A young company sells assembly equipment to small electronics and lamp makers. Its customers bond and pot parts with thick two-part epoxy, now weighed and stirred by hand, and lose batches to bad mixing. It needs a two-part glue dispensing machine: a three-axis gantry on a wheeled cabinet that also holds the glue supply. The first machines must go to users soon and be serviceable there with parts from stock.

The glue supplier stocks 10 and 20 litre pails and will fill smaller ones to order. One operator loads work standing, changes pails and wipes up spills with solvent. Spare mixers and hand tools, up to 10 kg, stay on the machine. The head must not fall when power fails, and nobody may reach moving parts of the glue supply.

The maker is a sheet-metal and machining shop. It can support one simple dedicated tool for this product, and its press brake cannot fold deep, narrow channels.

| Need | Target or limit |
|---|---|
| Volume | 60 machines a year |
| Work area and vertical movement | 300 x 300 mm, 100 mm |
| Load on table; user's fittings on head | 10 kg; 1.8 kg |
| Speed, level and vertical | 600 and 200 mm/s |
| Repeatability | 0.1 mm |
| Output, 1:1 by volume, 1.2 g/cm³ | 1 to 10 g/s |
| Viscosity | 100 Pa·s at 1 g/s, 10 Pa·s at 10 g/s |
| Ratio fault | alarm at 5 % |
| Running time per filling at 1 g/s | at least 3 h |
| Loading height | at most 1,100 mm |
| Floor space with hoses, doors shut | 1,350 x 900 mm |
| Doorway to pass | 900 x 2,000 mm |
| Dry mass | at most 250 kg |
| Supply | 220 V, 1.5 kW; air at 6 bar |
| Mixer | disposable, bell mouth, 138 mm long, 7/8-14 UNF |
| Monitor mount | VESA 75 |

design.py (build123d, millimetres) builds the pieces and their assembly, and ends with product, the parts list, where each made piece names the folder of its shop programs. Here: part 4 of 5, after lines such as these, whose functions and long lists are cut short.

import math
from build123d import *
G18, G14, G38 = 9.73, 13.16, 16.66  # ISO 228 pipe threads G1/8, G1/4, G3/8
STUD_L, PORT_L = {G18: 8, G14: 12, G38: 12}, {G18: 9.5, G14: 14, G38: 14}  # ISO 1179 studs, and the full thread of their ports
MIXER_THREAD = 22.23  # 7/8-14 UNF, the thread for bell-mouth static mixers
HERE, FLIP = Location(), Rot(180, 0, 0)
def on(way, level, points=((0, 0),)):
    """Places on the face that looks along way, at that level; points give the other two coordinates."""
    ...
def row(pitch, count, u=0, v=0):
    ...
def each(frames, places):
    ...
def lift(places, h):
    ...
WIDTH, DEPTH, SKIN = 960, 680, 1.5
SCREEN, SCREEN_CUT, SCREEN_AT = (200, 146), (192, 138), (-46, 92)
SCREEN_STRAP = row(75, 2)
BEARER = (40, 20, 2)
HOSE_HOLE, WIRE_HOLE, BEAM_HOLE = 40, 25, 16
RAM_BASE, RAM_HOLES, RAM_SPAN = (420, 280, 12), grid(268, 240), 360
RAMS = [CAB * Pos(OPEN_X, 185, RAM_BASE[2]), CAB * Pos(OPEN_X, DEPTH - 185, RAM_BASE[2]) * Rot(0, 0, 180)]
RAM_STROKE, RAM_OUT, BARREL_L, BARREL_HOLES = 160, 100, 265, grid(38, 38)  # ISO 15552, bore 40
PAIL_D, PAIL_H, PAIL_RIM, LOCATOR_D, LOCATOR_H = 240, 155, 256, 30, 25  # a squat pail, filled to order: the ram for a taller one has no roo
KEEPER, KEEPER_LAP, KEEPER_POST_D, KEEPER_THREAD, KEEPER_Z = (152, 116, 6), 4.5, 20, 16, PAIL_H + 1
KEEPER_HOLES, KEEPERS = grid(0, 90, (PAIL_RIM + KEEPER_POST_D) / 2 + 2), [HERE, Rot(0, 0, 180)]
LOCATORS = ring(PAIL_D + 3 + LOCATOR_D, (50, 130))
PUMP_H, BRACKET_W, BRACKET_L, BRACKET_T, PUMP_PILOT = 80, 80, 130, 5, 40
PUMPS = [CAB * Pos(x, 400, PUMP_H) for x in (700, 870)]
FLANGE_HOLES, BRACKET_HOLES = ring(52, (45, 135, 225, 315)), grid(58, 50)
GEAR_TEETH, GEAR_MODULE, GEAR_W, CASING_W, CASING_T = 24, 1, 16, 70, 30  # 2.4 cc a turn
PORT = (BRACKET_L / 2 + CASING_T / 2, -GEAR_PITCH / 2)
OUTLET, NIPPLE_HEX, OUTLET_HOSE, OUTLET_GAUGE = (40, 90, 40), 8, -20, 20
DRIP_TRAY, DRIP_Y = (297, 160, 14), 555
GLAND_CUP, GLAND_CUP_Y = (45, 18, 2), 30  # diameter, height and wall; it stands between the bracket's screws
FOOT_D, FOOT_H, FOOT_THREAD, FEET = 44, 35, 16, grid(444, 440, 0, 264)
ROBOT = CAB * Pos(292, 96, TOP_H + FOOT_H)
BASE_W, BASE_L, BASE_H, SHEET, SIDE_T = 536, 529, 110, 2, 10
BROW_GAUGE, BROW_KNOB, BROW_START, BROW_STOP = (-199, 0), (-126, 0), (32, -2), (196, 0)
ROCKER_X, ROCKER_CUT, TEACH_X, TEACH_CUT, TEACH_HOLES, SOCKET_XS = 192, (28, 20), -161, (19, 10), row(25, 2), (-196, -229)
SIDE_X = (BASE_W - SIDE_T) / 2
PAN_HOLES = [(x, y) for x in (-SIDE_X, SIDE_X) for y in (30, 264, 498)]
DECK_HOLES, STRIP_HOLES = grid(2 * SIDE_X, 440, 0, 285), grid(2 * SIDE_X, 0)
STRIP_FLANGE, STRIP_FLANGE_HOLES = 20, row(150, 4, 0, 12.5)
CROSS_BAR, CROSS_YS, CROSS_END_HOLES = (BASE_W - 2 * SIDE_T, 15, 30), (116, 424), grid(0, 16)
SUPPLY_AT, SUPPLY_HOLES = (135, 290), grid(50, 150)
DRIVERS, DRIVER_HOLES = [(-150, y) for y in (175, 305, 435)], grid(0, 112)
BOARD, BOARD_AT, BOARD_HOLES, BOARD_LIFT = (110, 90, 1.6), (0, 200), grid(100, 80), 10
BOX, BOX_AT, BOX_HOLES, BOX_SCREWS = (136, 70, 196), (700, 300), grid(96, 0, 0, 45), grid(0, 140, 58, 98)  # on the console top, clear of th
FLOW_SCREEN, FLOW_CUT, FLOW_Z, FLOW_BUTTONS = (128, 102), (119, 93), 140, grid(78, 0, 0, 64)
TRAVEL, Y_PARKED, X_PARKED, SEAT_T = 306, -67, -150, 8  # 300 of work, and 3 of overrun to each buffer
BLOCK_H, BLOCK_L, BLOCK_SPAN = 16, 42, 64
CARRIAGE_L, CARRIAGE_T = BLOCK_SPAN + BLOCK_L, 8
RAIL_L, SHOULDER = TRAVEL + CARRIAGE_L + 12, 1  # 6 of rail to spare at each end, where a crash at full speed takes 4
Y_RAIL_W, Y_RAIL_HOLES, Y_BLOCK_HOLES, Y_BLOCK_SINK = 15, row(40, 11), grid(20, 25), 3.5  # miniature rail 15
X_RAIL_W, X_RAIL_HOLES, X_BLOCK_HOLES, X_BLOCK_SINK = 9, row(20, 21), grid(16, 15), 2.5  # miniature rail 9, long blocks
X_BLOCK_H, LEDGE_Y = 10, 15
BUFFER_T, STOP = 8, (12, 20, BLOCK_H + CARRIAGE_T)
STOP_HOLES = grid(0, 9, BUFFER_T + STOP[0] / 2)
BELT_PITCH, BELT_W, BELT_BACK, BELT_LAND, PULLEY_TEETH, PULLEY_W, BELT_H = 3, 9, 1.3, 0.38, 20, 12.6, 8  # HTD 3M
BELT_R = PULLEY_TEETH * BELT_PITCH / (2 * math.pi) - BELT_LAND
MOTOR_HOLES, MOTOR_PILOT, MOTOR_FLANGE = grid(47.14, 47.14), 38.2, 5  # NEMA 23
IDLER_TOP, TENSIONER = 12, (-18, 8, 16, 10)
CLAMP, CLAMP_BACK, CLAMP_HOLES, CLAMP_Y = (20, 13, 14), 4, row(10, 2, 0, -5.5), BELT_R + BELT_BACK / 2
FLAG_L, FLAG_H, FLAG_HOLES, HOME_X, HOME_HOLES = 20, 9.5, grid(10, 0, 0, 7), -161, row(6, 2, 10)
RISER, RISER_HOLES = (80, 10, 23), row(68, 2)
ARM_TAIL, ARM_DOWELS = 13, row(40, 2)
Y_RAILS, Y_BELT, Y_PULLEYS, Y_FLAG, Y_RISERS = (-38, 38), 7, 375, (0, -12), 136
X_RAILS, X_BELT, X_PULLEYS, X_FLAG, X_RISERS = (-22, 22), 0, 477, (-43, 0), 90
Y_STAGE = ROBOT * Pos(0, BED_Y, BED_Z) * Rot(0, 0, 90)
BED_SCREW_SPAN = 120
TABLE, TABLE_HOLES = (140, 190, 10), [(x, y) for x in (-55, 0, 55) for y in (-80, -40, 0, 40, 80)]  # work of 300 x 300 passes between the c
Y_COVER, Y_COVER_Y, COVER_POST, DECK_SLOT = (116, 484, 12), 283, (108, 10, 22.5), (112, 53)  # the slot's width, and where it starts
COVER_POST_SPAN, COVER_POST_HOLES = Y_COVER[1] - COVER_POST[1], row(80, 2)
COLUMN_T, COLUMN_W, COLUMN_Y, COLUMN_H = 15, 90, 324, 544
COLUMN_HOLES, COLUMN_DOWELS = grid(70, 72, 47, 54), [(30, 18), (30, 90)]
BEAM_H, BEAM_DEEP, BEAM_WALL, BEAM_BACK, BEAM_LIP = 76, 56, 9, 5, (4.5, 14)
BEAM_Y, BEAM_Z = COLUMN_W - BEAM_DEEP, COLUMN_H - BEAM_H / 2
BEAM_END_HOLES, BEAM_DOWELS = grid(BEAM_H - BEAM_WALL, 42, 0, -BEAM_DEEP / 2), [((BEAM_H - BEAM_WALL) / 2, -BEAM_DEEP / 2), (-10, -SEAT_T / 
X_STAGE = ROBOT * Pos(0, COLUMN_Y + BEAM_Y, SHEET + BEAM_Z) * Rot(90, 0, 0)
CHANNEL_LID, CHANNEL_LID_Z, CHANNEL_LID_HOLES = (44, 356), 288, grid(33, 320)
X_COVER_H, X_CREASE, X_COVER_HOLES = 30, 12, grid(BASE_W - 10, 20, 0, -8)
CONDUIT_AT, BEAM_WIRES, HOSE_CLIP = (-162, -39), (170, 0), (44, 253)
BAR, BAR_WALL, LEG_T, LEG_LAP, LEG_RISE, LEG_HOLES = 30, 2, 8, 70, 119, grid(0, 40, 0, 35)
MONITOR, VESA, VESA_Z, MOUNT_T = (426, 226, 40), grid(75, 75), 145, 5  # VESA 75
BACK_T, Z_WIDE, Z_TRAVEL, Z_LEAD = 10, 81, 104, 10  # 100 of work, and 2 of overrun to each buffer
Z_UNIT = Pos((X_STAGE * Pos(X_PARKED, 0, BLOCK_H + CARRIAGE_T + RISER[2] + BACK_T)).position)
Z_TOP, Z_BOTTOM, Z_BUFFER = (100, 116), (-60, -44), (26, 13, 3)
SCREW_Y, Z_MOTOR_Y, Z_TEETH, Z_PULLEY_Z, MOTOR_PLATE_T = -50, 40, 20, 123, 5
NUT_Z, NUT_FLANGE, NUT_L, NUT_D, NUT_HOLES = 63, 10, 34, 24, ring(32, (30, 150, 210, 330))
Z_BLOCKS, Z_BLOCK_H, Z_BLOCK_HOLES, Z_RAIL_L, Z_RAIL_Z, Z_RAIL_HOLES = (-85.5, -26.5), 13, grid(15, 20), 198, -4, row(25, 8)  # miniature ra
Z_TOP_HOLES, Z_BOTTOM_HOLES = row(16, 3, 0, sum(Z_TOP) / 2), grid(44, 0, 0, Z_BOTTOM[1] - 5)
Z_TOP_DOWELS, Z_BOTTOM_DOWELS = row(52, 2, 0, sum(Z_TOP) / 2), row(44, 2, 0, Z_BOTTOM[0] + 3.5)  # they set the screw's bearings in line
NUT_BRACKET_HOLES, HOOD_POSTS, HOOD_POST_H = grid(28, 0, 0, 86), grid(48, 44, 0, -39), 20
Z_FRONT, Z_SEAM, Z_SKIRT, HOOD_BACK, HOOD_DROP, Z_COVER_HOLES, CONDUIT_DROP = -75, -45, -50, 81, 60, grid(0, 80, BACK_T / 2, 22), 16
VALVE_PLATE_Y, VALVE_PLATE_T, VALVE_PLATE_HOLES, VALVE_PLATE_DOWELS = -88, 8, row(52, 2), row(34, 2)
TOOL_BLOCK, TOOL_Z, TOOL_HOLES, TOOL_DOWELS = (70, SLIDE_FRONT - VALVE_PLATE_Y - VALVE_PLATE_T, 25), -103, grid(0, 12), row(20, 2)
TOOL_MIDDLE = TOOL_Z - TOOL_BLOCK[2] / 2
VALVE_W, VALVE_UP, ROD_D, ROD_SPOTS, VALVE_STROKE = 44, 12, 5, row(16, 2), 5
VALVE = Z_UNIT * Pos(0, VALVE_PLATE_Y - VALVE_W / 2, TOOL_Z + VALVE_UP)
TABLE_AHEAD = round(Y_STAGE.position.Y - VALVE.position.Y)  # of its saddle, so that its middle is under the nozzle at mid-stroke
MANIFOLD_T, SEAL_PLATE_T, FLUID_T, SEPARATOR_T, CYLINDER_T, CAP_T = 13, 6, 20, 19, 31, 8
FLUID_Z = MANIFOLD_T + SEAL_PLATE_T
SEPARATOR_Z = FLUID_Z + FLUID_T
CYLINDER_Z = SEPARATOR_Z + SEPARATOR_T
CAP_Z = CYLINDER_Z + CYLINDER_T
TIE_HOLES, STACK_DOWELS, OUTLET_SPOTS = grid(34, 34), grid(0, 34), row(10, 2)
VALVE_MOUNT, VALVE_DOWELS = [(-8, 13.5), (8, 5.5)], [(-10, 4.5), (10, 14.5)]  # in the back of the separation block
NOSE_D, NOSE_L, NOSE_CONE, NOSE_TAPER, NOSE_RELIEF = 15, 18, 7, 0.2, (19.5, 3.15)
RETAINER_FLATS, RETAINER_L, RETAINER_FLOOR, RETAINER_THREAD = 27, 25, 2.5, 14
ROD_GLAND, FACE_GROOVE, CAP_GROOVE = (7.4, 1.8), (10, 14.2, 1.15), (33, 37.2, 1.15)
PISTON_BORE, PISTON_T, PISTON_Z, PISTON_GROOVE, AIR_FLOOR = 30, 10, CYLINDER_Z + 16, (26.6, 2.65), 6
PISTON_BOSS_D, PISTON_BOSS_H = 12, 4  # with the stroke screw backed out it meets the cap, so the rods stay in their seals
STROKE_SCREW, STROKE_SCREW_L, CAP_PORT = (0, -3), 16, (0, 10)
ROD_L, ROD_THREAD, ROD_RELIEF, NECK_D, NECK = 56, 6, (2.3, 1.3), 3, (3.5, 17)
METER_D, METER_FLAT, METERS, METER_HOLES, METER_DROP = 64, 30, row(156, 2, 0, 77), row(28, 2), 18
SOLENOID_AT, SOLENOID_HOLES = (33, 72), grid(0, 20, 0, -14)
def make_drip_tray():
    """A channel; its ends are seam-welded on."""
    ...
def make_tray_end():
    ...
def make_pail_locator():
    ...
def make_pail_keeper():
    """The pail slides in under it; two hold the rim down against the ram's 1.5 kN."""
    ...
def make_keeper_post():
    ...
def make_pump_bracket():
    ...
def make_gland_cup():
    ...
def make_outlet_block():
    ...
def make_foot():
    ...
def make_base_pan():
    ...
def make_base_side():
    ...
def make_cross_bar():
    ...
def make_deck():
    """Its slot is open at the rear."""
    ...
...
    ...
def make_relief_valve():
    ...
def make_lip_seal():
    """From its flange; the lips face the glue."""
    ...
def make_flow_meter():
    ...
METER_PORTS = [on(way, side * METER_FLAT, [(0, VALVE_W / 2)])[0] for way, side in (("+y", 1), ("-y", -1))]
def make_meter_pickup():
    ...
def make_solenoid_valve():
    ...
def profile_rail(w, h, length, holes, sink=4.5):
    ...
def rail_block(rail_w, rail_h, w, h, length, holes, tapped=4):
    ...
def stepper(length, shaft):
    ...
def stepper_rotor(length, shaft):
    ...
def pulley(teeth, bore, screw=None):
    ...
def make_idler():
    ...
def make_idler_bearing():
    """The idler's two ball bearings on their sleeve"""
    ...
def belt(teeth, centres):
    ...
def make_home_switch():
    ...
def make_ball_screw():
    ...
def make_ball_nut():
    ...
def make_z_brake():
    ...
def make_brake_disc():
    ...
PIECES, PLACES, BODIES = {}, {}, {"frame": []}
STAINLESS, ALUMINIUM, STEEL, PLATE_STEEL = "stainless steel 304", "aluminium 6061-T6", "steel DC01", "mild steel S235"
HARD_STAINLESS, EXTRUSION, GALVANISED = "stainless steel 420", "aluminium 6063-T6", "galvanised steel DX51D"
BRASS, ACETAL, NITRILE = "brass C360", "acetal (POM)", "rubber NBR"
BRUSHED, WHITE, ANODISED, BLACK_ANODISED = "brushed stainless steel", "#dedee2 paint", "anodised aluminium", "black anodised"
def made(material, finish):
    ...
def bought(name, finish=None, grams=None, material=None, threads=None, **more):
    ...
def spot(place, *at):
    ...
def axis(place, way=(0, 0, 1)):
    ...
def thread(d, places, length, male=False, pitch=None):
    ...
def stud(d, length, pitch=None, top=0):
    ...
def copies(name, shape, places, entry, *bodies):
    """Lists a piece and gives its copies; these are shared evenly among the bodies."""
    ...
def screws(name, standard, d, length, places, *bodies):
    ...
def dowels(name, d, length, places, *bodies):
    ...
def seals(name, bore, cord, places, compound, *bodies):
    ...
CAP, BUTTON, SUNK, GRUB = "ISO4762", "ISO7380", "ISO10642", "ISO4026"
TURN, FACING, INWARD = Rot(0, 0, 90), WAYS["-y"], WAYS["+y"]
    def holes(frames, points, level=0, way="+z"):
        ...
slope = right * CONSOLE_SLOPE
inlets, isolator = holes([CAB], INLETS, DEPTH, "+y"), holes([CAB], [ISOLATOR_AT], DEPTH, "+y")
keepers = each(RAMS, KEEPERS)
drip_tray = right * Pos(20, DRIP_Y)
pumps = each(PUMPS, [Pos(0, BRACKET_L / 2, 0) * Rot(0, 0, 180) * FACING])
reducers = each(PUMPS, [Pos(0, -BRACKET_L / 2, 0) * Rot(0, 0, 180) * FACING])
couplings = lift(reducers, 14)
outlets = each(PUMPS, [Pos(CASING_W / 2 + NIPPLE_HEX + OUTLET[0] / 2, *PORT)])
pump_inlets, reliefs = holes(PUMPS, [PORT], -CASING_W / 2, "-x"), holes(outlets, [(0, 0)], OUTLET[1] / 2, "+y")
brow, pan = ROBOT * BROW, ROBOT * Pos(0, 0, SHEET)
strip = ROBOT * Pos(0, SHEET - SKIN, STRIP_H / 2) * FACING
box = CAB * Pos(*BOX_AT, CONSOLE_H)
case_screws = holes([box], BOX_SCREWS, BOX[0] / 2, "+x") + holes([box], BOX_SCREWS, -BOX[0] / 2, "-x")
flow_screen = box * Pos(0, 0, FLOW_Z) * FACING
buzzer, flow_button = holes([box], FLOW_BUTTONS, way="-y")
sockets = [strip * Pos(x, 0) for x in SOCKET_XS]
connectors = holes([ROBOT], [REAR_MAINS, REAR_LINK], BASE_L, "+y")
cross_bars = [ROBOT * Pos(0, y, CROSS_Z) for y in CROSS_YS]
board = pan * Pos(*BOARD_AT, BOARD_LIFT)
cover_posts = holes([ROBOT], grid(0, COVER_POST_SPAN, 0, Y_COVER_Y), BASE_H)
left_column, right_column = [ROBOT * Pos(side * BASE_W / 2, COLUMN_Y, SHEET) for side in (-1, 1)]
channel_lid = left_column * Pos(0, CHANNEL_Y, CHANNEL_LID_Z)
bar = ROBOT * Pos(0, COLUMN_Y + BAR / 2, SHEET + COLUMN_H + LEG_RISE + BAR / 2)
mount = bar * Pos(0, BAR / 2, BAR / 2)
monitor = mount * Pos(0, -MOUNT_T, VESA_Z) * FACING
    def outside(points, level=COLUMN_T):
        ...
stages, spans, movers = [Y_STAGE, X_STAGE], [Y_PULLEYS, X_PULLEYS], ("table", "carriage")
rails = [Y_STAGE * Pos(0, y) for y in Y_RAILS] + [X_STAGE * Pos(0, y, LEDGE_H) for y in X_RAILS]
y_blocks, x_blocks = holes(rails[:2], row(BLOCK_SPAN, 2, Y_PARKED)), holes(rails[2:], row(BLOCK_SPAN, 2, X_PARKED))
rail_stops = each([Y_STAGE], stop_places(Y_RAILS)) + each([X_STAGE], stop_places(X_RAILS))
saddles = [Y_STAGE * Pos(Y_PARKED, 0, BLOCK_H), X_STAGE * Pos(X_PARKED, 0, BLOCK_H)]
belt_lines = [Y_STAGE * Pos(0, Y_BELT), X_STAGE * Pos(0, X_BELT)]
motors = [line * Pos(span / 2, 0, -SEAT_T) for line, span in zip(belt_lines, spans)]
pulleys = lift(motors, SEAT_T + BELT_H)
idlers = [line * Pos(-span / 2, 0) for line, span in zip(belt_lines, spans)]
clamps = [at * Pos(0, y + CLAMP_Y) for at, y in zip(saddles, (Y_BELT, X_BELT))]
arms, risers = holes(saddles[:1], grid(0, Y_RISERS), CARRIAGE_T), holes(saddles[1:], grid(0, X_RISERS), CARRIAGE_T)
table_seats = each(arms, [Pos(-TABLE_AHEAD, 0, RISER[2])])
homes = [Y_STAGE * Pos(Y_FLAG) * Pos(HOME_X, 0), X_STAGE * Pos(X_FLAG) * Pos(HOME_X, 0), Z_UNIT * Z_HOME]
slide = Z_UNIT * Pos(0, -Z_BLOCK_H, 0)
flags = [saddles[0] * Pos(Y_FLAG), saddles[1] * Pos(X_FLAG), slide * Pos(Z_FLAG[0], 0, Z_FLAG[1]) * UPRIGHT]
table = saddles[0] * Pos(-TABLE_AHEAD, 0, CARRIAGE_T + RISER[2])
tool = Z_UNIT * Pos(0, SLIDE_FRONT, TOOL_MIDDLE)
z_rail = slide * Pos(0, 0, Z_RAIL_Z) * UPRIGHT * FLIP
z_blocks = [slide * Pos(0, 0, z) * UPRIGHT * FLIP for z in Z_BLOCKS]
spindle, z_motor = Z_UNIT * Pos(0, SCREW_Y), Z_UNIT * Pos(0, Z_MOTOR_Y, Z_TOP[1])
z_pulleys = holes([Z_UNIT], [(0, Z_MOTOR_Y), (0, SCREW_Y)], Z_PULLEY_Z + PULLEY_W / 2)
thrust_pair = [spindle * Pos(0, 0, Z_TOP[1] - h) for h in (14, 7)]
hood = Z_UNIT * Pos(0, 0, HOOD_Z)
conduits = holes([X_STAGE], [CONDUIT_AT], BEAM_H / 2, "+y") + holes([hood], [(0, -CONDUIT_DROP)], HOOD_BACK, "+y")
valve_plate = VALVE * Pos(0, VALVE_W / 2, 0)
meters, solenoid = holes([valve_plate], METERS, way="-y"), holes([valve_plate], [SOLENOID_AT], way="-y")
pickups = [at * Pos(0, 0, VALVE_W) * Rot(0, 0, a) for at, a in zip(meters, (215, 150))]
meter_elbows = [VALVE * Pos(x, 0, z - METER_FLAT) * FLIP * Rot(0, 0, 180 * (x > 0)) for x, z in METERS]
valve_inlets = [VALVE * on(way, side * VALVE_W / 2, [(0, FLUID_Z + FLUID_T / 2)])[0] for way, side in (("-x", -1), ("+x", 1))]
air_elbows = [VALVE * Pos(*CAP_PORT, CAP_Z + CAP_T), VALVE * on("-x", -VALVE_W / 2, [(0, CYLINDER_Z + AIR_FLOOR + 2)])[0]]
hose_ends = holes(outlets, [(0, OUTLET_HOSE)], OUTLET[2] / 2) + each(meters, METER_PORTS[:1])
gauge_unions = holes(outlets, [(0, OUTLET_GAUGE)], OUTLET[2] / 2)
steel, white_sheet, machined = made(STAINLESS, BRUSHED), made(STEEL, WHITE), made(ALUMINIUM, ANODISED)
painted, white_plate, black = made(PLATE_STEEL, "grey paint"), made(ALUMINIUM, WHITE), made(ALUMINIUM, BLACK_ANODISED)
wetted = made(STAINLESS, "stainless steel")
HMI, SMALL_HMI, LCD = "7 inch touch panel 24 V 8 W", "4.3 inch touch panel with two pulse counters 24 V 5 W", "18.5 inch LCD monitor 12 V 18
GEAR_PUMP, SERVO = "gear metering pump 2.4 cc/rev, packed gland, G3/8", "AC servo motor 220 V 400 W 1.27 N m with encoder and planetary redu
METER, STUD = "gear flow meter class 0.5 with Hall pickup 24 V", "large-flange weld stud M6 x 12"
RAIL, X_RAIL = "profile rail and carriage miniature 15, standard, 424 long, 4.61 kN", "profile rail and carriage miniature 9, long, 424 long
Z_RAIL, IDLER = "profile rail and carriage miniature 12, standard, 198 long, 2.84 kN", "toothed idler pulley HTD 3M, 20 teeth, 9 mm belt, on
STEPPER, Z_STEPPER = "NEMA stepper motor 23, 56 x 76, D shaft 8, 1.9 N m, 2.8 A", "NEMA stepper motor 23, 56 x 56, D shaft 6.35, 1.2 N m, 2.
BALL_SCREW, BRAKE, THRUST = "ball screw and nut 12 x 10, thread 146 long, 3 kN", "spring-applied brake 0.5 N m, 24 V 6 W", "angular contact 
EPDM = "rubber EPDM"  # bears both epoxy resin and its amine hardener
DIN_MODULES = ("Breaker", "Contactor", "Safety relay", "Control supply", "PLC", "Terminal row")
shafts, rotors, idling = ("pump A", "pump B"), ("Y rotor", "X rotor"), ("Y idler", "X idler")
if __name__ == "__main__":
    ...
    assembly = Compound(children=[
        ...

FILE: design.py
        *copies("Pail", round_part((0, 0), (PAIL_D + 2, 0), (PAIL_D + 2, PAIL_H - 6), (PAIL_RIM, PAIL_H - 5), (PAIL_RIM, PAIL_H), (PAIL_D + 4, PAIL_H), (PAIL_D, PAIL_H - 5), (PAIL_D, 1), (0, 1)), RAMS, bought("6 litre steel adhesive pail", "#3f6fb0 paint", 760, "steel", prop=True)),  # Pail
        *copies("Pail locator", make_pail_locator(), holes(RAMS, LOCATORS), machined),  # Pail locator
        *screws("Locator screw", CAP, 6, 35, holes(RAMS, LOCATORS, LOCATOR_H)),  # Locator screw
        *copies("Keeper post", make_keeper_post(), holes(keepers, KEEPER_HOLES), machined),  # Keeper post
        *screws("Keeper post screw", SUNK, 6, 25, holes(keepers, KEEPER_HOLES, -RAM_BASE[2], "-z")),  # Keeper post screw
        *copies("Pail keeper", make_pail_keeper(), lift(keepers, KEEPER_Z), steel),  # Pail keeper
        *screws("Keeper screw", CAP, 6, 20, holes(keepers, KEEPER_HOLES, KEEPER_Z + KEEPER[2])),  # Keeper screw
        *copies("Pump bracket", make_pump_bracket(), PUMPS, painted),  # Pump bracket
        *screws("Bracket screw", BUTTON, 6, 14, holes(PUMPS, BRACKET_HOLES, BRACKET_T - PUMP_H)),  # Bracket screw
        *copies("Pump casing", make_pump_casing(), pumps, bought(GEAR_PUMP, "ground steel", 1500, "stainless steel 420", thread(G38, PUMP_PORTS, PORT_L[G38]) + thread(5, on("-z", 0, FLANGE_HOLES), 8))),  # Pump casing
        *copies("Pump cavity plate", make_pump_cavity_plate(), lift(pumps, CASING_T), bought(GEAR_PUMP, "ground steel", 330, "stainless steel 420")),  # Pump cavity plate
        *copies("Pump cover", make_pump_cover(), lift(pumps, CASING_T + GEAR_W), bought(GEAR_PUMP, "ground steel", 490, "stainless steel 420")),  # Pump cover
        *copies("Pump drive gear", make_pump_drive_gear(), pumps, bought(GEAR_PUMP, "ground steel", 150, "stainless steel 420"), *shafts),  # Pump drive gear
        *copies("Pump idle gear", make_pump_idle_gear(), holes(pumps, GEAR_SPOTS[1:]), bought(GEAR_PUMP, "ground steel", 75, "stainless steel 420"), "idle gear A", "idle gear B"),  # Pump idle gear
        *copies("Reducer", make_reducer(), reducers, bought(SERVO, "aluminium", 850, "aluminium", thread(5, on("+z", 0, FLANGE_HOLES), 9))),  # Reducer
        *copies("Reducer shaft", make_reducer_shaft(), reducers, bought(SERVO, "bright steel", 150, "steel"), *shafts),  # Reducer shaft
        *copies("Pump servo", make_pump_servo(), lift(reducers, -78), bought(SERVO, "black paint", 1300, "aluminium")),  # Pump servo
        *copies("Pump coupling", make_pump_coupling(), couplings, bought("keyed jaw coupling 38 x 68, bores 14 and 12, 17 N m", "aluminium", 160, "aluminium", thread(5, COUPLING_SCREWS, 9.5)), *shafts),  # Pump coupling
        *screws("Coupling screw", GRUB, 5, 10, each(couplings, [COUPLING_SCREWS[0], COUPLING_SCREWS[1] * Pos(0, 0, -1.5)]), *shafts),  # Coupling screw
        *screws("Flange screw", CAP, 5, 12, each(PUMPS, on("+y", BRACKET_T - BRACKET_L / 2, FLANGE_HOLES) + on("-y", BRACKET_L / 2 - BRACKET_T, FLANGE_HOLES))),  # Flange screw
        *copies("Inlet elbow", make_inlet_elbow(), pump_inlets, bought("hose elbow G3/8, crimped on a 14 mm hose, with a branch for 8 mm tube", "stainless steel", 130, STAINLESS, stud(G38, STUD_L[G38]))),  # Inlet elbow
        *copies("Pipe nipple", make_pipe_nipple(), holes(PUMPS, [PORT], CASING_W / 2, "+x"), bought("hexagon nipple G3/8", "stainless steel", 44, STAINLESS, stud(G38, STUD_L[G38]) + stud(G38, STUD_L[G38], top=NIPPLE_HEX + STUD_L[G38]))),  # Pipe nipple
        *copies("Outlet block", make_outlet_block(), outlets, wetted),  # Outlet block
        *copies("Relief valve", make_relief_valve(), reliefs, bought("balanced relief valve G1/4, 60 bar, side outlet for 8 mm tube", "stainless steel", 160, STAINLESS, stud(G14, STUD_L[G14]))),  # Relief valve
        *copies("Pressure sensor", port_device(20, 50), holes(outlets, [(0, 0)], -OUTLET[1] / 2, "-y"), bought("pressure sensor G1/4, 100 bar, 24 V, 4 to 20 mA", "stainless steel", 80, STAINLESS, stud(G14, STUD_L[G14]))),  # Pressure sensor
        *copies("Hose end", union(G14, STUD_L[G14], 19, 46, 7), hose_ends, bought("swivel hose end G1/4, crimped on a 12 mm hose", "stainless steel", 60, STAINLESS, stud(G14, STUD_L[G14])), "frame", "head"),  # Hose end
        *copies("Gauge union", tube_union(4), gauge_unions, bought("compression fitting G1/8, 4 mm tube", "stainless steel", 15, STAINLESS, stud(G18, STUD_L[G18]))),  # Gauge union
        *copies("Tube union", tube_union(8), valve_inlets, bought("compression fitting G1/8, 8 mm tube", "stainless steel", 18, STAINLESS, stud(G18, STUD_L[G18])), "head"),  # Tube union
        *copies("Drip tray", make_drip_tray(), [drip_tray], steel),  # Drip tray
        *copies("Tray end", make_tray_end(), [drip_tray * Rot(0, 0, a) * Pos(DRIP_TRAY[0] / 2, 0) for a in (0, 180)], steel),  # Tray end
        *copies("Gland cup", make_gland_cup(), holes(PUMPS, [(0, GLAND_CUP_Y)], BRACKET_T - PUMP_H), made(ACETAL, "white plastic")),  # Gland cup

        *copies("Foot", make_foot(), holes([ROBOT], FEET, -FOOT_H), black),  # Foot
        *screws("Foot screw", CAP, 8, 16, holes([pan], FEET) + holes([ROBOT], FEET, -FOOT_H - SKIN - BEARER[2], "-z")),  # Foot screw
        *copies("Base pan", make_base_pan(), [ROBOT], white_sheet),  # Base pan
        *copies("Base side", make_base_side(), holes([ROBOT], row(2 * SIDE_X, 2)), white_plate),  # Base side
        *screws("Pan screw", BUTTON, 5, 10, holes([ROBOT], PAN_HOLES, way="-z")),  # Pan screw
        *copies("Cross bar", make_cross_bar(), cross_bars, machined),  # Cross bar
        *screws("Cross bar screw", BUTTON, 5, 20, holes(cross_bars, CROSS_END_HOLES, BASE_W / 2, "+x") + holes(cross_bars, CROSS_END_HOLES, -BASE_W / 2, "-x")),  # Cross bar screw
        *copies("Deck", make_deck(), [ROBOT], white_sheet),  # Deck
        *copies("Socket strip", make_socket_strip(), [strip], white_sheet),  # Socket strip
        *screws("Deck screw", BUTTON, 4, 8, holes([ROBOT], DECK_HOLES, BASE_H) + holes([strip], STRIP_HOLES)),  # Deck screw
        *screws("Strip screw", BUTTON, 4, 6, holes([ROBOT], STRIP_FLANGE_HOLES, -SKIN, "-z")),  # Strip screw
        *copies("Strip nut", clinch_nut(4), holes([pan], STRIP_FLANGE_HOLES), bought("CLINCH M4")),  # Strip nut
        *copies("Power switch", make_rocker_switch(), [strip * Pos(ROCKER_X, 0)], bought("lit two-pole rocker switch 230 V 16 A, snap-in", "#6b1d1a plastic", 14, "PA6")),  # Power switch
        *copies("Teach socket", make_teach_socket(), [strip * Pos(TEACH_X, 0)], bought("D-sub socket, 9 ways", "black plastic", 8, "PBT-GF30")),  # Teach socket
        *screws("Socket screw", BUTTON, 3, 6, holes([strip * Pos(TEACH_X, 0)], TEACH_HOLES, 1)),  # Socket screw

        *copies("Socket nut", nut(3, 5.5, 2.4), holes([strip * Pos(TEACH_X, 0)], TEACH_HOLES, -SKIN, "-z"), bought("ISO4032 M3")),  # Socket nut
        *copies("Pan nut", clinch_nut(4), holes(holes([pan], DRIVERS), DRIVER_HOLES, -SHEET, "-z") + holes(cover_posts[1:], COVER_POST_HOLES, -SHEET, "-z"), bought("CLINCH M4")),  # Pan nut
        *copies("Standoff nut", clinch_nut(3), holes([pan * Pos(BOARD_AT)], BOARD_HOLES, -SHEET, "-z"), bought("CLINCH M3")),  # Standoff nut
        *copies("Deck nut", clinch_nut(4), holes(cover_posts[:1], COVER_POST_HOLES, -SHEET, "-z"), bought("CLINCH M4")),  # Deck nut
        *copies("Case nut", clinch_nut(3), each(case_screws, on("-z", -2 * SKIN)), bought("CLINCH M3", "stainless steel", material=HARD_STAINLESS)),  # Case nut
        *copies("Signal socket", round_part((0, -12), (12, -12), (12, 0), (16, 0), (16, 2), (12, 2), (12, 6), (9, 6), (9, 1), (0, 1)), sockets, bought("circular panel socket GX12, 4 ways", "dark grey plastic", 6, "zinc", stud(12, 12, 1))),  # Signal socket
        *copies("Run button", round_part((0, -18), (12, -18), (12, 0), (16, 0), (16, 3), (11, 4), (11, 8), (0, 8)), [brow * Pos(BROW_START)], bought("push button 12 mm, 24 V 1 A", "black plastic", 6, "PA6", stud(12, 18, 1))),  # Run button
        *copies("Panel nut", nut(12, 15, 3), each(sockets, on("-z", -SKIN)) + holes([brow], [BROW_START], -SHEET, "-z"), bought("panel nut M12 x 1", "nickel", 2, "brass", thread(12, on("+z", 3), 3, pitch=1))),  # Panel nut
        *copies("Rear connector", elbow(16, 9, 24, 22, 30, 8), connectors[:1], bought("circular mains connector 7/8 inch, 2 poles and earth, M16 panel thread, with angled plug, 250 V 10 A", "black plastic", 45, "PA6 V0", stud(16, 9))),  # Rear connector
        *copies("Link connector", make_link_connector(), connectors[1:], bought("circular connector M12 A, 8 pins, M16 panel thread, with angled plug, 30 V 2 A", "nickel", 32, "zinc", stud(16, 9))),  # Link connector
        *copies("Gland nut", nut(16, 20, 4), each(connectors, on("-z", -SHEET)) + each([inlets[0], conduits[1]], on("-z", -SKIN)), bought("lock nut M16 x 1.5", "nickel", 5, "brass", thread(16, on("+z", 4), 4)), "frame", "frame", "frame", "carriage"),  # Gland nut
        *copies("Robot supply", make_robot_supply(), [pan * Pos(SUPPLY_AT)], bought("enclosed power supply 230 V to 24 V 200 W, fused", "aluminium", 660, "aluminium", thread(4, on("-z", 0, SUPPLY_HOLES), 6))),  # Robot supply
        *screws("Supply screw", BUTTON, 4, 6, holes([ROBOT * Pos(SUPPLY_AT)], SUPPLY_HOLES, way="-z")),  # Supply screw
        *copies("Stepper driver", finned_case(75, 100, 34, DRIVER_HOLES), holes([pan], DRIVERS), bought("microstepping driver 24 to 50 V, 4.2 A", "black paint", 280, "aluminium")),  # Stepper driver
        *screws("Driver screw", BUTTON, 4, 8, holes(holes([pan], DRIVERS), DRIVER_HOLES, 3)),  # Driver screw
        *copies("Motion board", make_motion_board(), [board], made("FR4", "green")),  # Motion board
        *copies("Board standoff", standoff(3, 5.5, BOARD_LIFT, 6), holes([board], BOARD_HOLES, -BOARD_LIFT), bought("hexagon standoff M3 x 10, male-female", "brass", 2, "brass", stud(3, 6) + thread(3, on("+z", BOARD_LIFT), 8))),  # Board standoff
        *screws("Board screw", BUTTON, 3, 6, holes([board], BOARD_HOLES, BOARD[2])),  # Board screw
        *copies("Flow case", make_flow_case(), [box], steel),  # Flow case
        *copies("Flow case back", make_flow_case_back(), [box], steel),  # Flow case back
        *screws("Case foot screw", BUTTON, 4, 6, holes([box], BOX_HOLES, SKIN)),  # Case foot screw
        *screws("Case screw", BUTTON, 3, 6, case_screws),  # Case screw
        *copies("Flow screen", touch_screen(FLOW_SCREEN, FLOW_CUT, (96, 60)), [flow_screen], bought(SMALL_HMI, "#33373a plastic", 230, "PC-ABS", thread(4, on("-z", -30, SCREEN_STRAP), 9))),  # Flow screen
        *copies("Flow screen glass", pane(96, 60), [flow_screen * Pos(0, 3, 3.5)], bought(SMALL_HMI, "#454b55 plastic", 15, "glass")),  # Flow screen glass
        *copies("Flow screen clamp", screen_strap(FLOW_CUT), [flow_screen], bought(SMALL_HMI, "zinc steel", 40, "zinc steel")),  # Flow screen clamp
        *screws("Screen screw", BUTTON, 4, 10, holes([slope * Pos(SCREEN_AT), flow_screen], SCREEN_STRAP, -32.5, "-z")),  # Screen screw
        *copies("Ratio alarm", round_part((0, -36), (20, -36), (20, -15), (22, -15), (22, 0), (29, 0), (29, 7), (24, 13), (6, 14), (6, 11), (0, 11)), [buzzer], bought("flashing buzzer 22 mm, 24 V 0.5 W", "#6e1c24 plastic", 20, "PC", stud(22, 15))),  # Ratio alarm
        *copies("Alarm nut", nut(22, 27, 6), [buzzer * Pos(0, 0, -SKIN) * FLIP], bought("flashing buzzer 22 mm, 24 V 0.5 W", "black plastic", 2, "PA6", thread(22, on("+z", 6), 6))),  # Alarm nut

        *copies("Y bed", make_y_bed(), [Y_STAGE], machined),  # Y bed
        *screws("Bed screw", BUTTON, 5, 20, holes(cross_bars, row(BED_SCREW_SPAN, 2), CROSS_BAR[2] / 2 + SEAT_T + SHOULDER)),  # Bed screw
        *copies("X beam", make_x_beam(), [X_STAGE], made(EXTRUSION, WHITE)),  # X beam
        *copies("Beam grommet", grommet(BEAM_HOLE, 12, SHEET), holes([X_STAGE], [BEAM_WIRES], BEAM_BACK - SHEET - BEAM_DEEP, "-z"), bought("rubber grommet for a 16 mm hole, 16 x 12, 2 mm panel", "black rubber", 1.5, "rubber", flexible=True)),  # Beam grommet
        *copies("Rail", profile_rail(Y_RAIL_W, 10, RAIL_L, Y_RAIL_HOLES), rails[:2], bought(RAIL, "ground steel", 440, "bearing steel")),  # Rail
        *copies("X rail", profile_rail(X_RAIL_W, 6.5, RAIL_L, X_RAIL_HOLES, 3.5), rails[2:], bought(X_RAIL, "ground steel", 160, "bearing steel")),  # X rail
        *screws("Rail screw", CAP, 3, 12, holes(rails[:2], Y_RAIL_HOLES, 5.5)),  # Rail screw
        *screws("X rail screw", CAP, 3, 10, holes(rails[2:], X_RAIL_HOLES, 3)),  # X rail screw
        *copies("Rail block", rail_block(Y_RAIL_W, 10, 32, BLOCK_H, BLOCK_L, Y_BLOCK_HOLES), y_blocks, bought(RAIL, "ground steel", 59, "bearing steel", thread(3, on("+z", BLOCK_H, Y_BLOCK_HOLES), 4)), "table"),  # Rail block
        *copies("X rail block", rail_block(X_RAIL_W, 6.5, 20, X_BLOCK_H, 40, X_BLOCK_HOLES, 3), x_blocks, bought(X_RAIL, "ground steel", 26, "bearing steel", thread(3, on("+z", X_BLOCK_H, X_BLOCK_HOLES), 3)), "carriage"),  # X rail block
        *screws("Block screw", CAP, 3, 8, holes(y_blocks, Y_BLOCK_HOLES, BLOCK_H + CARRIAGE_T - Y_BLOCK_SINK) + holes(x_blocks, X_BLOCK_HOLES, X_BLOCK_H + CARRIAGE_T - X_BLOCK_SINK), *movers),  # Block screw
        *copies("Stop block", make_stop_block(), rail_stops, machined),  # Stop block
        *screws("Stop block screw", BUTTON, 4, 30, holes(rail_stops, STOP_HOLES, STOP[2])),  # Stop block screw
        *copies("End buffer", make_end_buffer(), holes(rail_stops, [(0, BLOCK_H + CARRIAGE_T / 2)], way="+x"), made(NITRILE, "black rubber")),  # End buffer
        *copies("Axis motor", stepper(76, 8), motors, bought(STEPPER, "black paint", 750, "steel")),  # Axis motor
        *copies("Axis rotor", stepper_rotor(76, 8), motors, bought(STEPPER, "bright steel", 300, "steel"), *rotors),  # Axis rotor
        *screws("Motor screw", CAP, 4, 12, holes(motors, MOTOR_HOLES, -MOTOR_FLANGE, "-z")),  # Motor screw
        *copies("Axis pulley", pulley(PULLEY_TEETH, 8, 4), pulleys, bought("timing pulley HTD 3M, 20 teeth, 9 mm belt, bore 8", "aluminium", 8, "aluminium", thread(4, on("+x", BELT_R), BELT_R - 4)), *rotors),  # Axis pulley
        *screws("Pulley screw", GRUB, 4, 4, each(pulleys, on("+x", 7.5)), *rotors),  # Pulley screw
        *copies("Y belt", belt(PULLEY_TEETH, Y_PULLEYS), lift(belt_lines[:1], BELT_H), bought("timing belt HTD 3M, 9 wide, 810 long, steel cords", "black rubber", 20, "rubber", flexible=True)),  # Y belt
        *copies("X belt", belt(PULLEY_TEETH, X_PULLEYS), lift(belt_lines[1:], BELT_H), bought("timing belt HTD 3M, 9 wide, 1014 long, steel cords", "black rubber", 25, "rubber", flexible=True)),  # X belt
        *copies("Idler", make_idler(), lift(idlers, BELT_H), bought(IDLER, "aluminium", 6, "aluminium"), *idling),  # Idler
        *copies("Idler bearing", make_idler_bearing(), lift(idlers, BELT_H), bought(IDLER, "ground steel", 5, "bearing steel")),  # Idler bearing
        *copies("Idler washer", washer(5.3, 10, 1), idlers, bought("ISO7089 M5")),  # Idler washer
        *screws("Idler screw", BUTTON, 5, 30, lift(idlers, IDLER_TOP)),  # Idler screw
        *copies("Tension block", make_tension_block(), lift(idlers, -SEAT_T), machined),  # Tension block
        *copies("Tension screw", cap_screw(4, 35), holes(idlers[:1], [(0, -SEAT_T - TENSIONER[3] / 2)], TENSIONER[1] + 35, "+x") + holes([X_STAGE], [(0, -SEAT_T - TENSIONER[3] / 2)], -BASE_W / 2 - COLUMN_T, "-x"), bought("fully threaded socket cap screw M4 x 35", "stainless steel", 4, STAINLESS, stud(4, 35))),  # Tension screw
        *copies("Belt clamp", make_belt_clamp(), clamps, machined, *movers),  # Belt clamp
        *screws("Clamp screw", CAP, 3, 10, holes(clamps, CLAMP_HOLES, CARRIAGE_T - 3.5), *movers),  # Clamp screw
        *copies("Y saddle", make_y_saddle(), saddles[:1], machined, "table"),  # Y saddle
        *copies("X saddle", make_x_saddle(), saddles[1:], machined, "carriage"),  # X saddle
        *copies("Riser", make_riser(), risers, machined, "carriage"),  # Riser
        *screws("Riser screw", CAP, 5, 35, holes(risers, RISER_HOLES, RISER[2] + BACK_T - 5.5), "carriage"),  # Riser screw
        *dowels("Riser dowel", 4, 35, lift(risers, -6), "carriage"),  # Riser dowel
        *copies("Table arm", make_table_arm(), arms, machined, "table"),  # Table arm
        *screws("Arm screw", CAP, 5, 20, holes(arms, RISER_HOLES, ARM_TAIL), "table"),  # Arm screw
        *dowels("Arm dowel", 4, 20, each(arms, on("+z", -7, ARM_DOWELS) + [Pos(-TABLE_AHEAD, 0, RISER[2] - 12)]), "table"),  # Arm dowel
        *copies("Table", make_table(), [table], machined, "table"),  # Table
        *screws("Table screw", CAP, 5, 16, holes(table_seats, RISER_HOLES, TABLE[2] - 5.5), "table"),  # Table screw
        *copies("Home switch", make_home_switch(), homes, bought("slotted optical home switch 5 to 24 V, NPN", "black plastic", 3, "PBT-GF30"), "frame", "frame", "carriage"),  # Home switch
        *screws("Switch screw", BUTTON, 3, 6, holes(homes, HOME_HOLES, 1.5), "frame", "frame", "carriage"),  # Switch screw
        *copies("Home flag", make_home_flag(), flags, made(STAINLESS, "stainless steel"), *movers, "head"),  # Home flag
        *screws("Flag screw", BUTTON, 3, 6, holes(flags, FLAG_HOLES, -1, "-z"), *movers, "head"),  # Flag screw
        *copies("Cover post", make_cover_post(), cover_posts, machined),  # Cover post
        *copies("Y cover", make_y_cover(), [ROBOT * Pos(0, Y_COVER_Y, BASE_H + COVER_POST[2] + SKIN)], white_sheet),  # Y cover
        *screws("Y cover screw", BUTTON, 4, 30, holes(cover_posts, COVER_POST_HOLES, COVER_POST[2] + SKIN)),  # Y cover screw
        *copies("X cover", make_x_cover(), lift([X_STAGE], X_COVER_H), white_sheet),  # X cover
        *copies("Cover standoff", standoff(3, 5.5, X_COVER_H, 6), holes([X_STAGE], X_COVER_HOLES), bought("hexagon standoff M3 x 30, male-female", "nickel", 6, "brass", stud(3, 6) + thread(3, on("+z", X_COVER_H), 8))),  # Cover standoff
        *screws("X cover screw", BUTTON, 3, 6, holes([X_STAGE], X_COVER_HOLES, X_COVER_H + SKIN)),  # X cover screw
        *copies("Left column", make_left_column(), [left_column], white_plate),  # Left column
        *copies("Right column", make_right_column(), [right_column], white_plate),  # Right column
        *screws("Column screw", CAP, 6, 20, outside(COLUMN_HOLES, COLUMN_T - 6.5)),  # Column screw
        *dowels("Column dowel", 6, 20, outside(COLUMN_DOWELS, -9)),  # Column dowel
        *screws("Beam screw", BUTTON, 5, 25, outside([(BEAM_Y - h, BEAM_Z + w) for w, h in BEAM_END_HOLES])),  # Beam screw
        *dowels("Beam dowel", 4, 20, outside([(BEAM_Y - h, BEAM_Z + w) for w, h in BEAM_DOWELS], -8)),  # Beam dowel
        *copies("Channel lid", make_channel_lid(), [channel_lid], white_sheet),  # Channel lid
        *screws("Lid screw", BUTTON, 3, 6, holes([channel_lid], CHANNEL_LID_HOLES, SKIN, "+x")),  # Lid screw
        *copies("Hose clip", make_hose_clip(), outside([HOSE_CLIP])[:1], bought("nylon P-clip 37", "black plastic", 4, "PA6")),  # Hose clip
        *screws("Clip screw", BUTTON, 4, 8, outside([HOSE_CLIP], COLUMN_T + 2)[:1]),  # Clip screw
        *copies("Conduit elbow", elbow(16, 6, 21, 17, 22, 16.6), conduits, bought("conduit elbow M16 for 16 mm corrugated conduit", "black plastic", 12, "PA6", stud(16, 6)), "frame", "carriage"),  # Conduit elbow
        *copies("Frame leg", make_frame_leg(), holes([bar], row(BASE_W + 2 * COLUMN_T - LEG_T, 2), -BAR / 2 - LEG_RISE - LEG_LAP), steel),  # Frame leg
        *screws("Leg screw", BUTTON, 5, 14, outside([(BAR / 2, COLUMN_H - LEG_LAP + z) for _, z in LEG_HOLES])),  # Leg screw
        *copies("Top bar", make_top_bar(), [bar], steel),  # Top bar
        *copies("Monitor bracket", make_monitor_bracket(), [mount], steel),  # Monitor bracket
        *copies("Monitor", make_monitor(), [monitor], bought(LCD, "black plastic", 1900, "ABS", thread(4, on("-z", 0, VESA), 9))),  # Monitor
        *copies("Monitor screen", pane(MONITOR[0] - 25, MONITOR[1] - 29), [monitor * Pos(0, 2, MONITOR[2] - 2)], bought(LCD, "#0b100e plastic", 200, "glass")),  # Monitor screen
        *screws("Monitor screw", BUTTON, 4, 12, holes([monitor], VESA, -MOUNT_T, "-z")),  # Monitor screw

        *copies("Z back plate", make_z_back_plate(), [Z_UNIT], machined, "carriage"),  # Z back plate
        *copies("Z top plate", make_z_top_plate(), lift([Z_UNIT], Z_TOP[0]), machined, "carriage"),  # Z top plate
        *copies("Z bottom plate", make_z_bottom_plate(), lift([Z_UNIT], Z_BOTTOM[0]), machined, "carriage"),  # Z bottom plate
        *screws("Z plate screw", CAP, 4, 12, holes([Z_UNIT], Z_TOP_HOLES + Z_BOTTOM_HOLES, BACK_T - 5, "+y"), "carriage"),  # Z plate screw
        *dowels("Z plate dowel", 3, 12, holes([Z_UNIT], Z_TOP_DOWELS + Z_BOTTOM_DOWELS, -6, "+y"), "carriage"),  # Z plate dowel
        *copies("Z motor plate", make_z_motor_plate(), lift([Z_UNIT], Z_TOP[1]), machined, "carriage"),  # Z motor plate
        *copies("Hood standoff", standoff(4, 7, HOOD_POST_H, 12), holes([hood], HOOD_POSTS, -HOOD_POST_H), bought("hexagon standoff M4 x 20, male-female", "zinc steel", 7, "steel", stud(4, 12) + thread(4, on("+z", HOOD_POST_H), 8)), "carriage"),  # Hood standoff
        *copies("Z motor", stepper(56, 6.35), [z_motor], bought(Z_STEPPER, "black paint", 520, "steel"), "carriage"),  # Z motor
        *copies("Z rotor", stepper_rotor(56, 6.35), [z_motor], bought(Z_STEPPER, "bright steel", 180, "steel"), "Z rotor"),  # Z rotor
        *screws("Z motor screw", CAP, 4, 12, holes([z_motor], MOTOR_HOLES, -MOTOR_FLANGE, "-z"), "carriage"),  # Z motor screw
        *copies("Z pulley", pulley(Z_TEETH, 6.35, 3), z_pulleys, bought("timing pulley HTD 3M, 20 teeth, 9 mm belt, bore 6.35", "aluminium", 9, "aluminium", thread(3, on("+x", 9), 5.8)), "Z rotor", "Z screw"),  # Z pulley
        *screws("Z pulley screw", GRUB, 3, 5, each(z_pulleys, on("+x", 6.35 / 2 + 4.5)), "Z rotor", "Z screw"),  # Z pulley screw
        *copies("Z belt", belt(Z_TEETH, Z_MOTOR_Y - SCREW_Y), [Z_UNIT * Pos(0, (Z_MOTOR_Y + SCREW_Y) / 2, Z_PULLEY_Z + PULLEY_W / 2) * TURN], bought("timing belt HTD 3M, 9 wide, endless, 240 long", "black rubber", 6, "rubber", flexible=True), "carriage"),  # Z belt
        *copies("Ball screw", make_ball_screw(), [spindle], bought(BALL_SCREW, "bright steel", 135, "bearing steel", stud(12, 142, Z_LEAD, Z_TOP[1] - 14) + stud(8, 8, 1, Z_PULLEY_Z)), "Z screw"),  # Ball screw
        *copies("Ball nut", make_ball_nut(), lift([spindle], NUT_Z), bought(BALL_SCREW, "grey steel", 115, "bearing steel", thread(12, on("+z", NUT_L), NUT_L, pitch=Z_LEAD)), "head"),  # Ball nut
        *screws("Ball nut screw", CAP, 4, 12, holes([spindle], NUT_HOLES, NUT_Z + 4.5, "-z"), "head"),  # Ball nut screw
        *copies("Thrust bearing outer", washer(12.5, 22, 7), thrust_pair, bought(THRUST, "ground steel", 8, "bearing steel"), "carriage"),  # Thrust bearing outer
        *copies("Thrust bearing inner", washer(8, 12.4, 7), thrust_pair, bought(THRUST, "ground steel", 4, "bearing steel"), "Z screw"),  # Thrust bearing inner
        *copies("Bearing lock nut", nut(8, 13, 4), lift([spindle], Z_TOP[1]), bought("ISO4035 M8x1"), "Z screw"),  # Bearing lock nut
        *copies("Foot bearing outer", washer(9, 15, 5), lift([spindle], Z_BOTTOM[1] - 5), bought("BEARING 696"), "carriage"),  # Foot bearing outer
        *copies("Foot bearing inner", washer(6, 8.9, 5), lift([spindle], Z_BOTTOM[1] - 5), bought("BEARING 696"), "Z screw"),  # Foot bearing inner
        *copies("Z brake", make_z_brake(), lift([spindle], Z_BOTTOM[0]), bought(BRAKE, "black paint", 170, "steel"), "carriage"),  # Z brake
        *copies("Brake disc", make_brake_disc(), lift([spindle], Z_BOTTOM[0]), bought(BRAKE, "grey steel", 20, "steel"), "Z screw"),  # Brake disc
        *screws("Brake screw", CAP, 3, 30, holes([spindle], row(33, 2), Z_BOTTOM[0] - 24, "-z"), "carriage"),  # Brake screw
        *copies("Z buffer", make_z_buffer(), [spindle * Pos(0, 0, z) for z in (Z_BOTTOM[1], Z_TOP[0] - Z_BUFFER[2])], made(NITRILE, "black rubber"), "carriage"),  # Z buffer
        *copies("Z rail", profile_rail(12, 8, Z_RAIL_L, Z_RAIL_HOLES), [z_rail], bought(Z_RAIL, "ground steel", 129, "bearing steel"), "head"),  # Z rail
        *screws("Z rail screw", CAP, 3, 10, holes([z_rail], Z_RAIL_HOLES, 3.5), "head"),  # Z rail screw
        *copies("Z rail block", rail_block(12, 8, 27, Z_BLOCK_H, 35, Z_BLOCK_HOLES), z_blocks, bought(Z_RAIL, "ground steel", 34, "bearing steel", thread(3, on("+z", Z_BLOCK_H, Z_BLOCK_HOLES), 4)), "carriage"),  # Z rail block
        *screws("Z block screw", CAP, 3, 8, holes(z_blocks, Z_BLOCK_HOLES, Z_BLOCK_H + BACK_T - 5), "carriage"),  # Z block screw
        *copies("Z slide", make_z_slide(), [slide], machined, "head"),  # Z slide
        *copies("Nut bracket", make_nut_bracket(), lift([spindle], NUT_Z + NUT_FLANGE), machined, "head"),  # Nut bracket
        *screws("Nut bracket screw", BUTTON, 4, 25, holes([slide], NUT_BRACKET_HOLES, way="+y"), "head"),  # Nut bracket screw
        *copies("Z cover", make_z_cover(), [Z_UNIT], white_sheet, "carriage"),  # Z cover
        *copies("Z cover side", make_z_cover_side(), [Z_UNIT * Pos(-Z_WIDE / 2, 0)], white_sheet, "carriage"),  # Z cover side
        *screws("Z cover screw", BUTTON, 3, 6, holes([Z_UNIT], Z_COVER_HOLES, Z_WIDE / 2 + SKIN, "+x") + holes([Z_UNIT], Z_COVER_HOLES, -Z_WIDE / 2 - SKIN, "-x"), "carriage"),  # Z cover screw
        *copies("Z hood", make_z_hood(), [hood], white_sheet, "carriage"),  # Z hood
        *screws("Hood screw", BUTTON, 4, 8, holes([hood], HOOD_POSTS, SKIN), "carriage"),  # Hood screw
        *copies("Tool block", make_tool_block(), [tool], machined, "head"),  # Tool block
        *screws("Tool block screw", CAP, 5, 25, holes([slide * Pos(0, 0, TOOL_MIDDLE)], TOOL_HOLES, way="+y"), "head"),  # Tool block screw
        *dowels("Tool dowel", 3, 12, holes([tool], TOOL_DOWELS, -6, "+y") + holes([tool], VALVE_PLATE_DOWELS, 6 - TOOL_BLOCK[1], "-y") + holes(lift([valve_plate], SEPARATOR_Z), VALVE_DOWELS, -6, "+y"), "head"),  # Tool dowel
        *copies("Valve plate", make_valve_plate(), [valve_plate], machined, "head"),  # Valve plate
        *screws("Valve plate screw", BUTTON, 5, 20, holes([tool], VALVE_PLATE_HOLES, -TOOL_BLOCK[1] - VALVE_PLATE_T, "-y"), "head"),  # Valve plate screw

        *copies("Manifold", make_manifold(), [VALVE], {**wetted, "threads": stud(MIXER_THREAD, NOSE_L - NOSE_CONE - NOSE_RELIEF[1], top=-NOSE_RELIEF[1])}, "head"),  # Manifold
        *copies("Mixer retainer", make_mixer_retainer(), [VALVE], {**black, "threads": thread(MIXER_THREAD, [HERE], RETAINER_THREAD)}, "head"),  # Mixer retainer
        *copies("Seal plate", make_seal_plate(), lift([VALVE], MANIFOLD_T), wetted, "head"),  # Seal plate
        *copies("Fluid body", make_fluid_body(), lift([VALVE], FLUID_Z), wetted, "head"),  # Fluid body
        *copies("Separation block", make_separation_block(), lift([VALVE], SEPARATOR_Z), machined, "head"),  # Separation block
        *copies("Air cylinder", make_air_cylinder(), lift([VALVE], CYLINDER_Z), black, "head"),  # Air cylinder
        *copies("Cylinder cap", make_cylinder_cap(), lift([VALVE], CAP_Z), {**black, "threads": thread(5, on("+z", CAP_T, [STROKE_SCREW, CAP_PORT]), CAP_T)}, "head"),  # Cylinder cap
        *screws("Lower tie screw", CAP, 4, 40, holes([VALVE], TIE_HOLES, 6, "-z"), "head"),  # Lower tie screw
        *screws("Upper tie screw", CAP, 4, 45, holes([VALVE], TIE_HOLES, CAP_Z + CAP_T - 2), "head"),  # Upper tie screw
        *dowels("Lower stack dowel", 4, 35, holes([VALVE], STACK_DOWELS, SEPARATOR_Z - 30), "head"),  # Lower stack dowel
        *dowels("Upper stack dowel", 4, 12, holes([VALVE], STACK_DOWELS, CYLINDER_Z - 6), "head"),  # Upper stack dowel
        *screws("Stroke screw", GRUB, 5, STROKE_SCREW_L, [VALVE * Pos(*STROKE_SCREW, PISTON_Z + PISTON_T + PISTON_BOSS_H + STROKE_SCREW_L)], "head"),  # Stroke screw
        *copies("Stroke nut", nut(5, 8, 5), [VALVE * Pos(*STROKE_SCREW, CAP_Z + CAP_T)], bought("sealing lock nut M5 with moulded thread seal", "zinc steel", 1.3, "steel", thread(5, on("+z", 5), 5)), "head"),  # Stroke nut
        *copies("Valve piston", make_valve_piston(), lift([VALVE], PISTON_Z), {**made(ALUMINIUM, "aluminium"), "threads": thread(3, on("-z", 0, ROD_SPOTS), ROD_THREAD + 1)}, "piston"),  # Valve piston
        *copies("Valve rod", make_valve_rod(), holes([VALVE], ROD_SPOTS, PISTON_Z - ROD_L), {**made(HARD_STAINLESS, "ground steel"), "threads": stud(3, ROD_THREAD, top=ROD_L + ROD_THREAD)}, "piston"),  # Valve rod
        *seals("Piston seal", 26, 2, lift([VALVE], PISTON_Z + PISTON_T / 2), NITRILE, "piston"),  # Piston seal
        *seals("Cap seal", 34, 1.5, lift([VALVE], CAP_Z + CAP_GROOVE[2] / 2), NITRILE, "head"),  # Cap seal
        *seals("Rod seal", 5, 1.5, holes([VALVE], ROD_SPOTS, CYLINDER_Z + ROD_GLAND[1] / 2), NITRILE, "head"),  # Rod seal
        *copies("Lip seal", make_lip_seal(), holes([VALVE], ROD_SPOTS, SEPARATOR_Z, "-z") + holes([VALVE], ROD_SPOTS, FLUID_Z), bought("flanged spring-energised PTFE lip seal 5 x 8 x 2.5, 200 bar", "white plastic", 0.2, "PTFE"), "head"),  # Lip seal
        *seals("Face seal", 11, 1.5, each([VALVE * Pos(0, 0, z + FACE_GROOVE[2] / 2) for z in (FLUID_Z - FACE_GROOVE[2], MANIFOLD_T)], on("+z", 0, ROD_SPOTS)), EPDM, "head"),  # Face seal
        *copies("Air elbow", elbow(5, 4, 9, 9, 14, 4.6), air_elbows, bought("push-in elbow M5, 4 mm tube", "black plastic", 4, "PBT-GF30", stud(5, 4)), "head"),  # Air elbow
        *copies("Flow meter", make_flow_meter(), meters, bought(METER, "stainless steel", 700, STAINLESS, thread(G14, METER_PORTS[:1], PORT_L[G14]) + thread(G18, METER_PORTS[1:], PORT_L[G18]) + thread(5, on("-z", 0, METER_HOLES), 10)), "head"),  # Flow meter
        *copies("Meter pickup", make_meter_pickup(), pickups, bought(METER, "black plastic", 35, "PA6"), "head"),  # Meter pickup
        *copies("Meter elbow", elbow(G18, STUD_L[G18], 14, METER_DROP, 20, 5), meter_elbows, bought("compression elbow G1/8, 8 mm tube", "stainless steel", 30, STAINLESS, stud(G18, STUD_L[G18])), "head"),  # Meter elbow
        *screws("Head screw", BUTTON, 5, 16, holes(lift([valve_plate], SEPARATOR_Z), VALVE_MOUNT, VALVE_PLATE_T, "+y") + holes(meters, METER_HOLES, -VALVE_PLATE_T, "-z"), "head"),  # Head screw
        *copies("Solenoid valve", make_solenoid_valve(), solenoid, bought("5/2 solenoid valve M5, 24 V 1 W", "#2b2e28 plastic", 70, "aluminium"), "head"),  # Solenoid valve
        *screws("Solenoid screw", CAP, 3, 30, holes(solenoid, SOLENOID_HOLES, 26), "head"),  # Solenoid screw
    ])

    def every(name, *numbers):
        return [f"{name}-{k}" for k in numbers] or [copy for copy in PLACES if copy.rpartition("-")[0] == name]

    def share(name, k, of=2):
        """The copies that belong to the k-th of several like sets."""
        count = len(every(name)) // of
        return every(name)[(k - 1) * count:k * count]

    def one(names):
        return [n if n in PLACES or n[0] == "@" else f"{n}-1" for n in ([names] if isinstance(names, str) else names)]

    def joined(kind, first, *others):
        return [[*one(first), other, kind] for other in one(others)]

    def paired(kind, a, b):
        many, few = every(a), every(b)
        return [[copy, few[k * len(few) // len(many)], kind] for k, copy in enumerate(many)]

    # Thread locker holds all set screws, the hinge, idler and tie screws, the valve rods, the rod, stay and bearing nuts, and every screw on table, carriage and head.
    # Pipe threads, and the feed pump's thread in its follower, take thread sealant. Neither is listed as a join
    joins = [
        # TIG seams, stitch welds, tacked nuts and stud welds
        *[j for sill in every("Long sill") for j in joined("weld", sill, *every("Side sill"), *every("Cross sill"))],

        *[[pad, f"Long sill-{k % 2 + 1}", "weld"] for k, pad in enumerate(every("Castor pad"))], *paired("weld", "Castor pad", "Side sill"),
        *joined("weld", "Floor", *every("Long sill"), *every("Side sill"), *every("Cross sill"), *every("Post"), *every("Door stop"),
                "Front panel", "Worktop", "Partition", "Right side", "Rear frame", "Hatch frame"),
        *paired("weld", "Post", "Top rail"), *paired("weld", "Post", "Lintel"),
        *[j for bearer in every("Bearer") for j in joined("weld", bearer, *every("Top rail"))],
        *joined("weld", "Slide carrier-1", "Post-1", "Post-4"), *joined("weld", "Slide carrier-2", "Post-2", "Post-3"),
        *joined("weld", "Front panel", "Worktop", "Top rail-1"), *joined("weld", "Rear frame", "Worktop", "Partition", "Top rail-2"), *joined("weld", "Worktop", "Partition"),
        *[j for wall in ("Partition", "Right side") for j in joined("weld", wall, "Front panel", "Hatch frame", "Shelf", *every("Plate rail"))],
        *joined("weld", "Front panel", "Gauge well", "Hatch frame"), *joined("weld", "Drawer front", "Drawer box"),
        *joined("weld", "Top bar", *every("Frame leg"), "Monitor bracket"), *joined("weld", "Z cover", "Z cover side"), *joined("weld", "Drip tray", *every("Tray end")),
        *paired("weld", "Lintel nut", "Lintel"),
        *[[copy, f"Plate rail-{k % 2 + 1}", "weld"] for k, copy in enumerate(every("Plate rail nut"))],
        *[[copy, sheet, "weld"] for copy, sheet in zip(every("Earth stud") + every("Stay stud"), one(["Partition", "Base pan", "Deck", "Socket strip", "Door-1", "Floor", "Door-2", "Floor"]))],
        # Self-clinching nuts, of the hardened kind in stainless sheet; the sheet flows into their undercut
        *[j for name, sheet in (("Strip nut", "Base pan"), ("Gauge nut", "Gauge well"), ("Pan nut", "Base pan"), ("Standoff nut", "Base pan"), ("Deck nut", "Deck"),
                                ("Case nut", "Flow case back"), ("Floor nut", "Floor"), ("Console nut", "Front panel")) for j in paired("press", name, sheet)],
        *joined("press", "Hatch frame", *every("Clinch nut")[:8]), *joined("press", "Right side", *every("Clinch nut")[8:]),
        # Dowels
        *paired("press", "Column dowel", "Base side"), *joined("press", "Left column", *share("Column dowel", 1)), *joined("press", "Right column", *share("Column dowel", 2)),
        *[j for name, seat in (("Beam dowel", "X beam"), ("Riser dowel", "Riser"), ("Arm dowel", "Table arm"), ("Lower stack dowel", "Fluid body"),
                               ("Upper stack dowel", "Air cylinder")) for j in paired("press", name, seat)],
        *joined("press", "Z top plate", *share("Z plate dowel", 1)), *joined("press", "Z bottom plate", *share("Z plate dowel", 2)),
        *joined("press", "Tool block", *every("Tool dowel")[:4]), *joined("press", "Separation block", *every("Tool dowel")[4:]),
        *joined("press", "Ball screw", "Foot bearing inner"),  # on a k5 journal, drawn at nominal size
        *paired("press", "Follower wiper", "Follower plate"),  # only stretched into its groove
        *joined("snap", "Drawer pull", "Drawer front"), *joined("snap", "Power switch", "Socket strip"),
        *[j for module in DIN_MODULES for j in paired("snap", module, "DIN rail")],
        *[j for gauge in ("Air gauge", "Glue gauge") for j in paired("glue", f"{gauge} dial", gauge) + paired("press", f"{gauge} pointer", f"{gauge} dial")],
        *joined("glue", "Touch screen", "Touch screen glass"), *joined("glue", "Flow screen", "Flow screen glass"),
        *joined("glue", "Z buffer-1", "Z bottom plate"), *joined("glue", "Z buffer-2", "Z top plate"), *paired("glue", "End buffer", "Stop block"),
        *paired("rests", "Pail", "Ram base"), *paired("rests", "Gland cup", "Pump bracket"), *joined("rests", "Drip tray", "Floor"), *joined("rests", "Mixer jacket", "Drawer box"), *joined("rests", "Static mixer", "Mixer jacket"),
    ]

    def joint(name, kind, on_body, moves, place, way=(0, 0, 1), **more):
        return {"name": name, "type": kind, "on": on_body, "moves": moves, "at": spot(place), "axis": axis(place, way), **more}

    y_range, x_range = [[-TRAVEL / 2 - parked, TRAVEL / 2 - parked] for parked in (Y_PARKED, X_PARKED)]
    ram_range = [-RAM_OUT, RAM_STROKE - RAM_OUT]
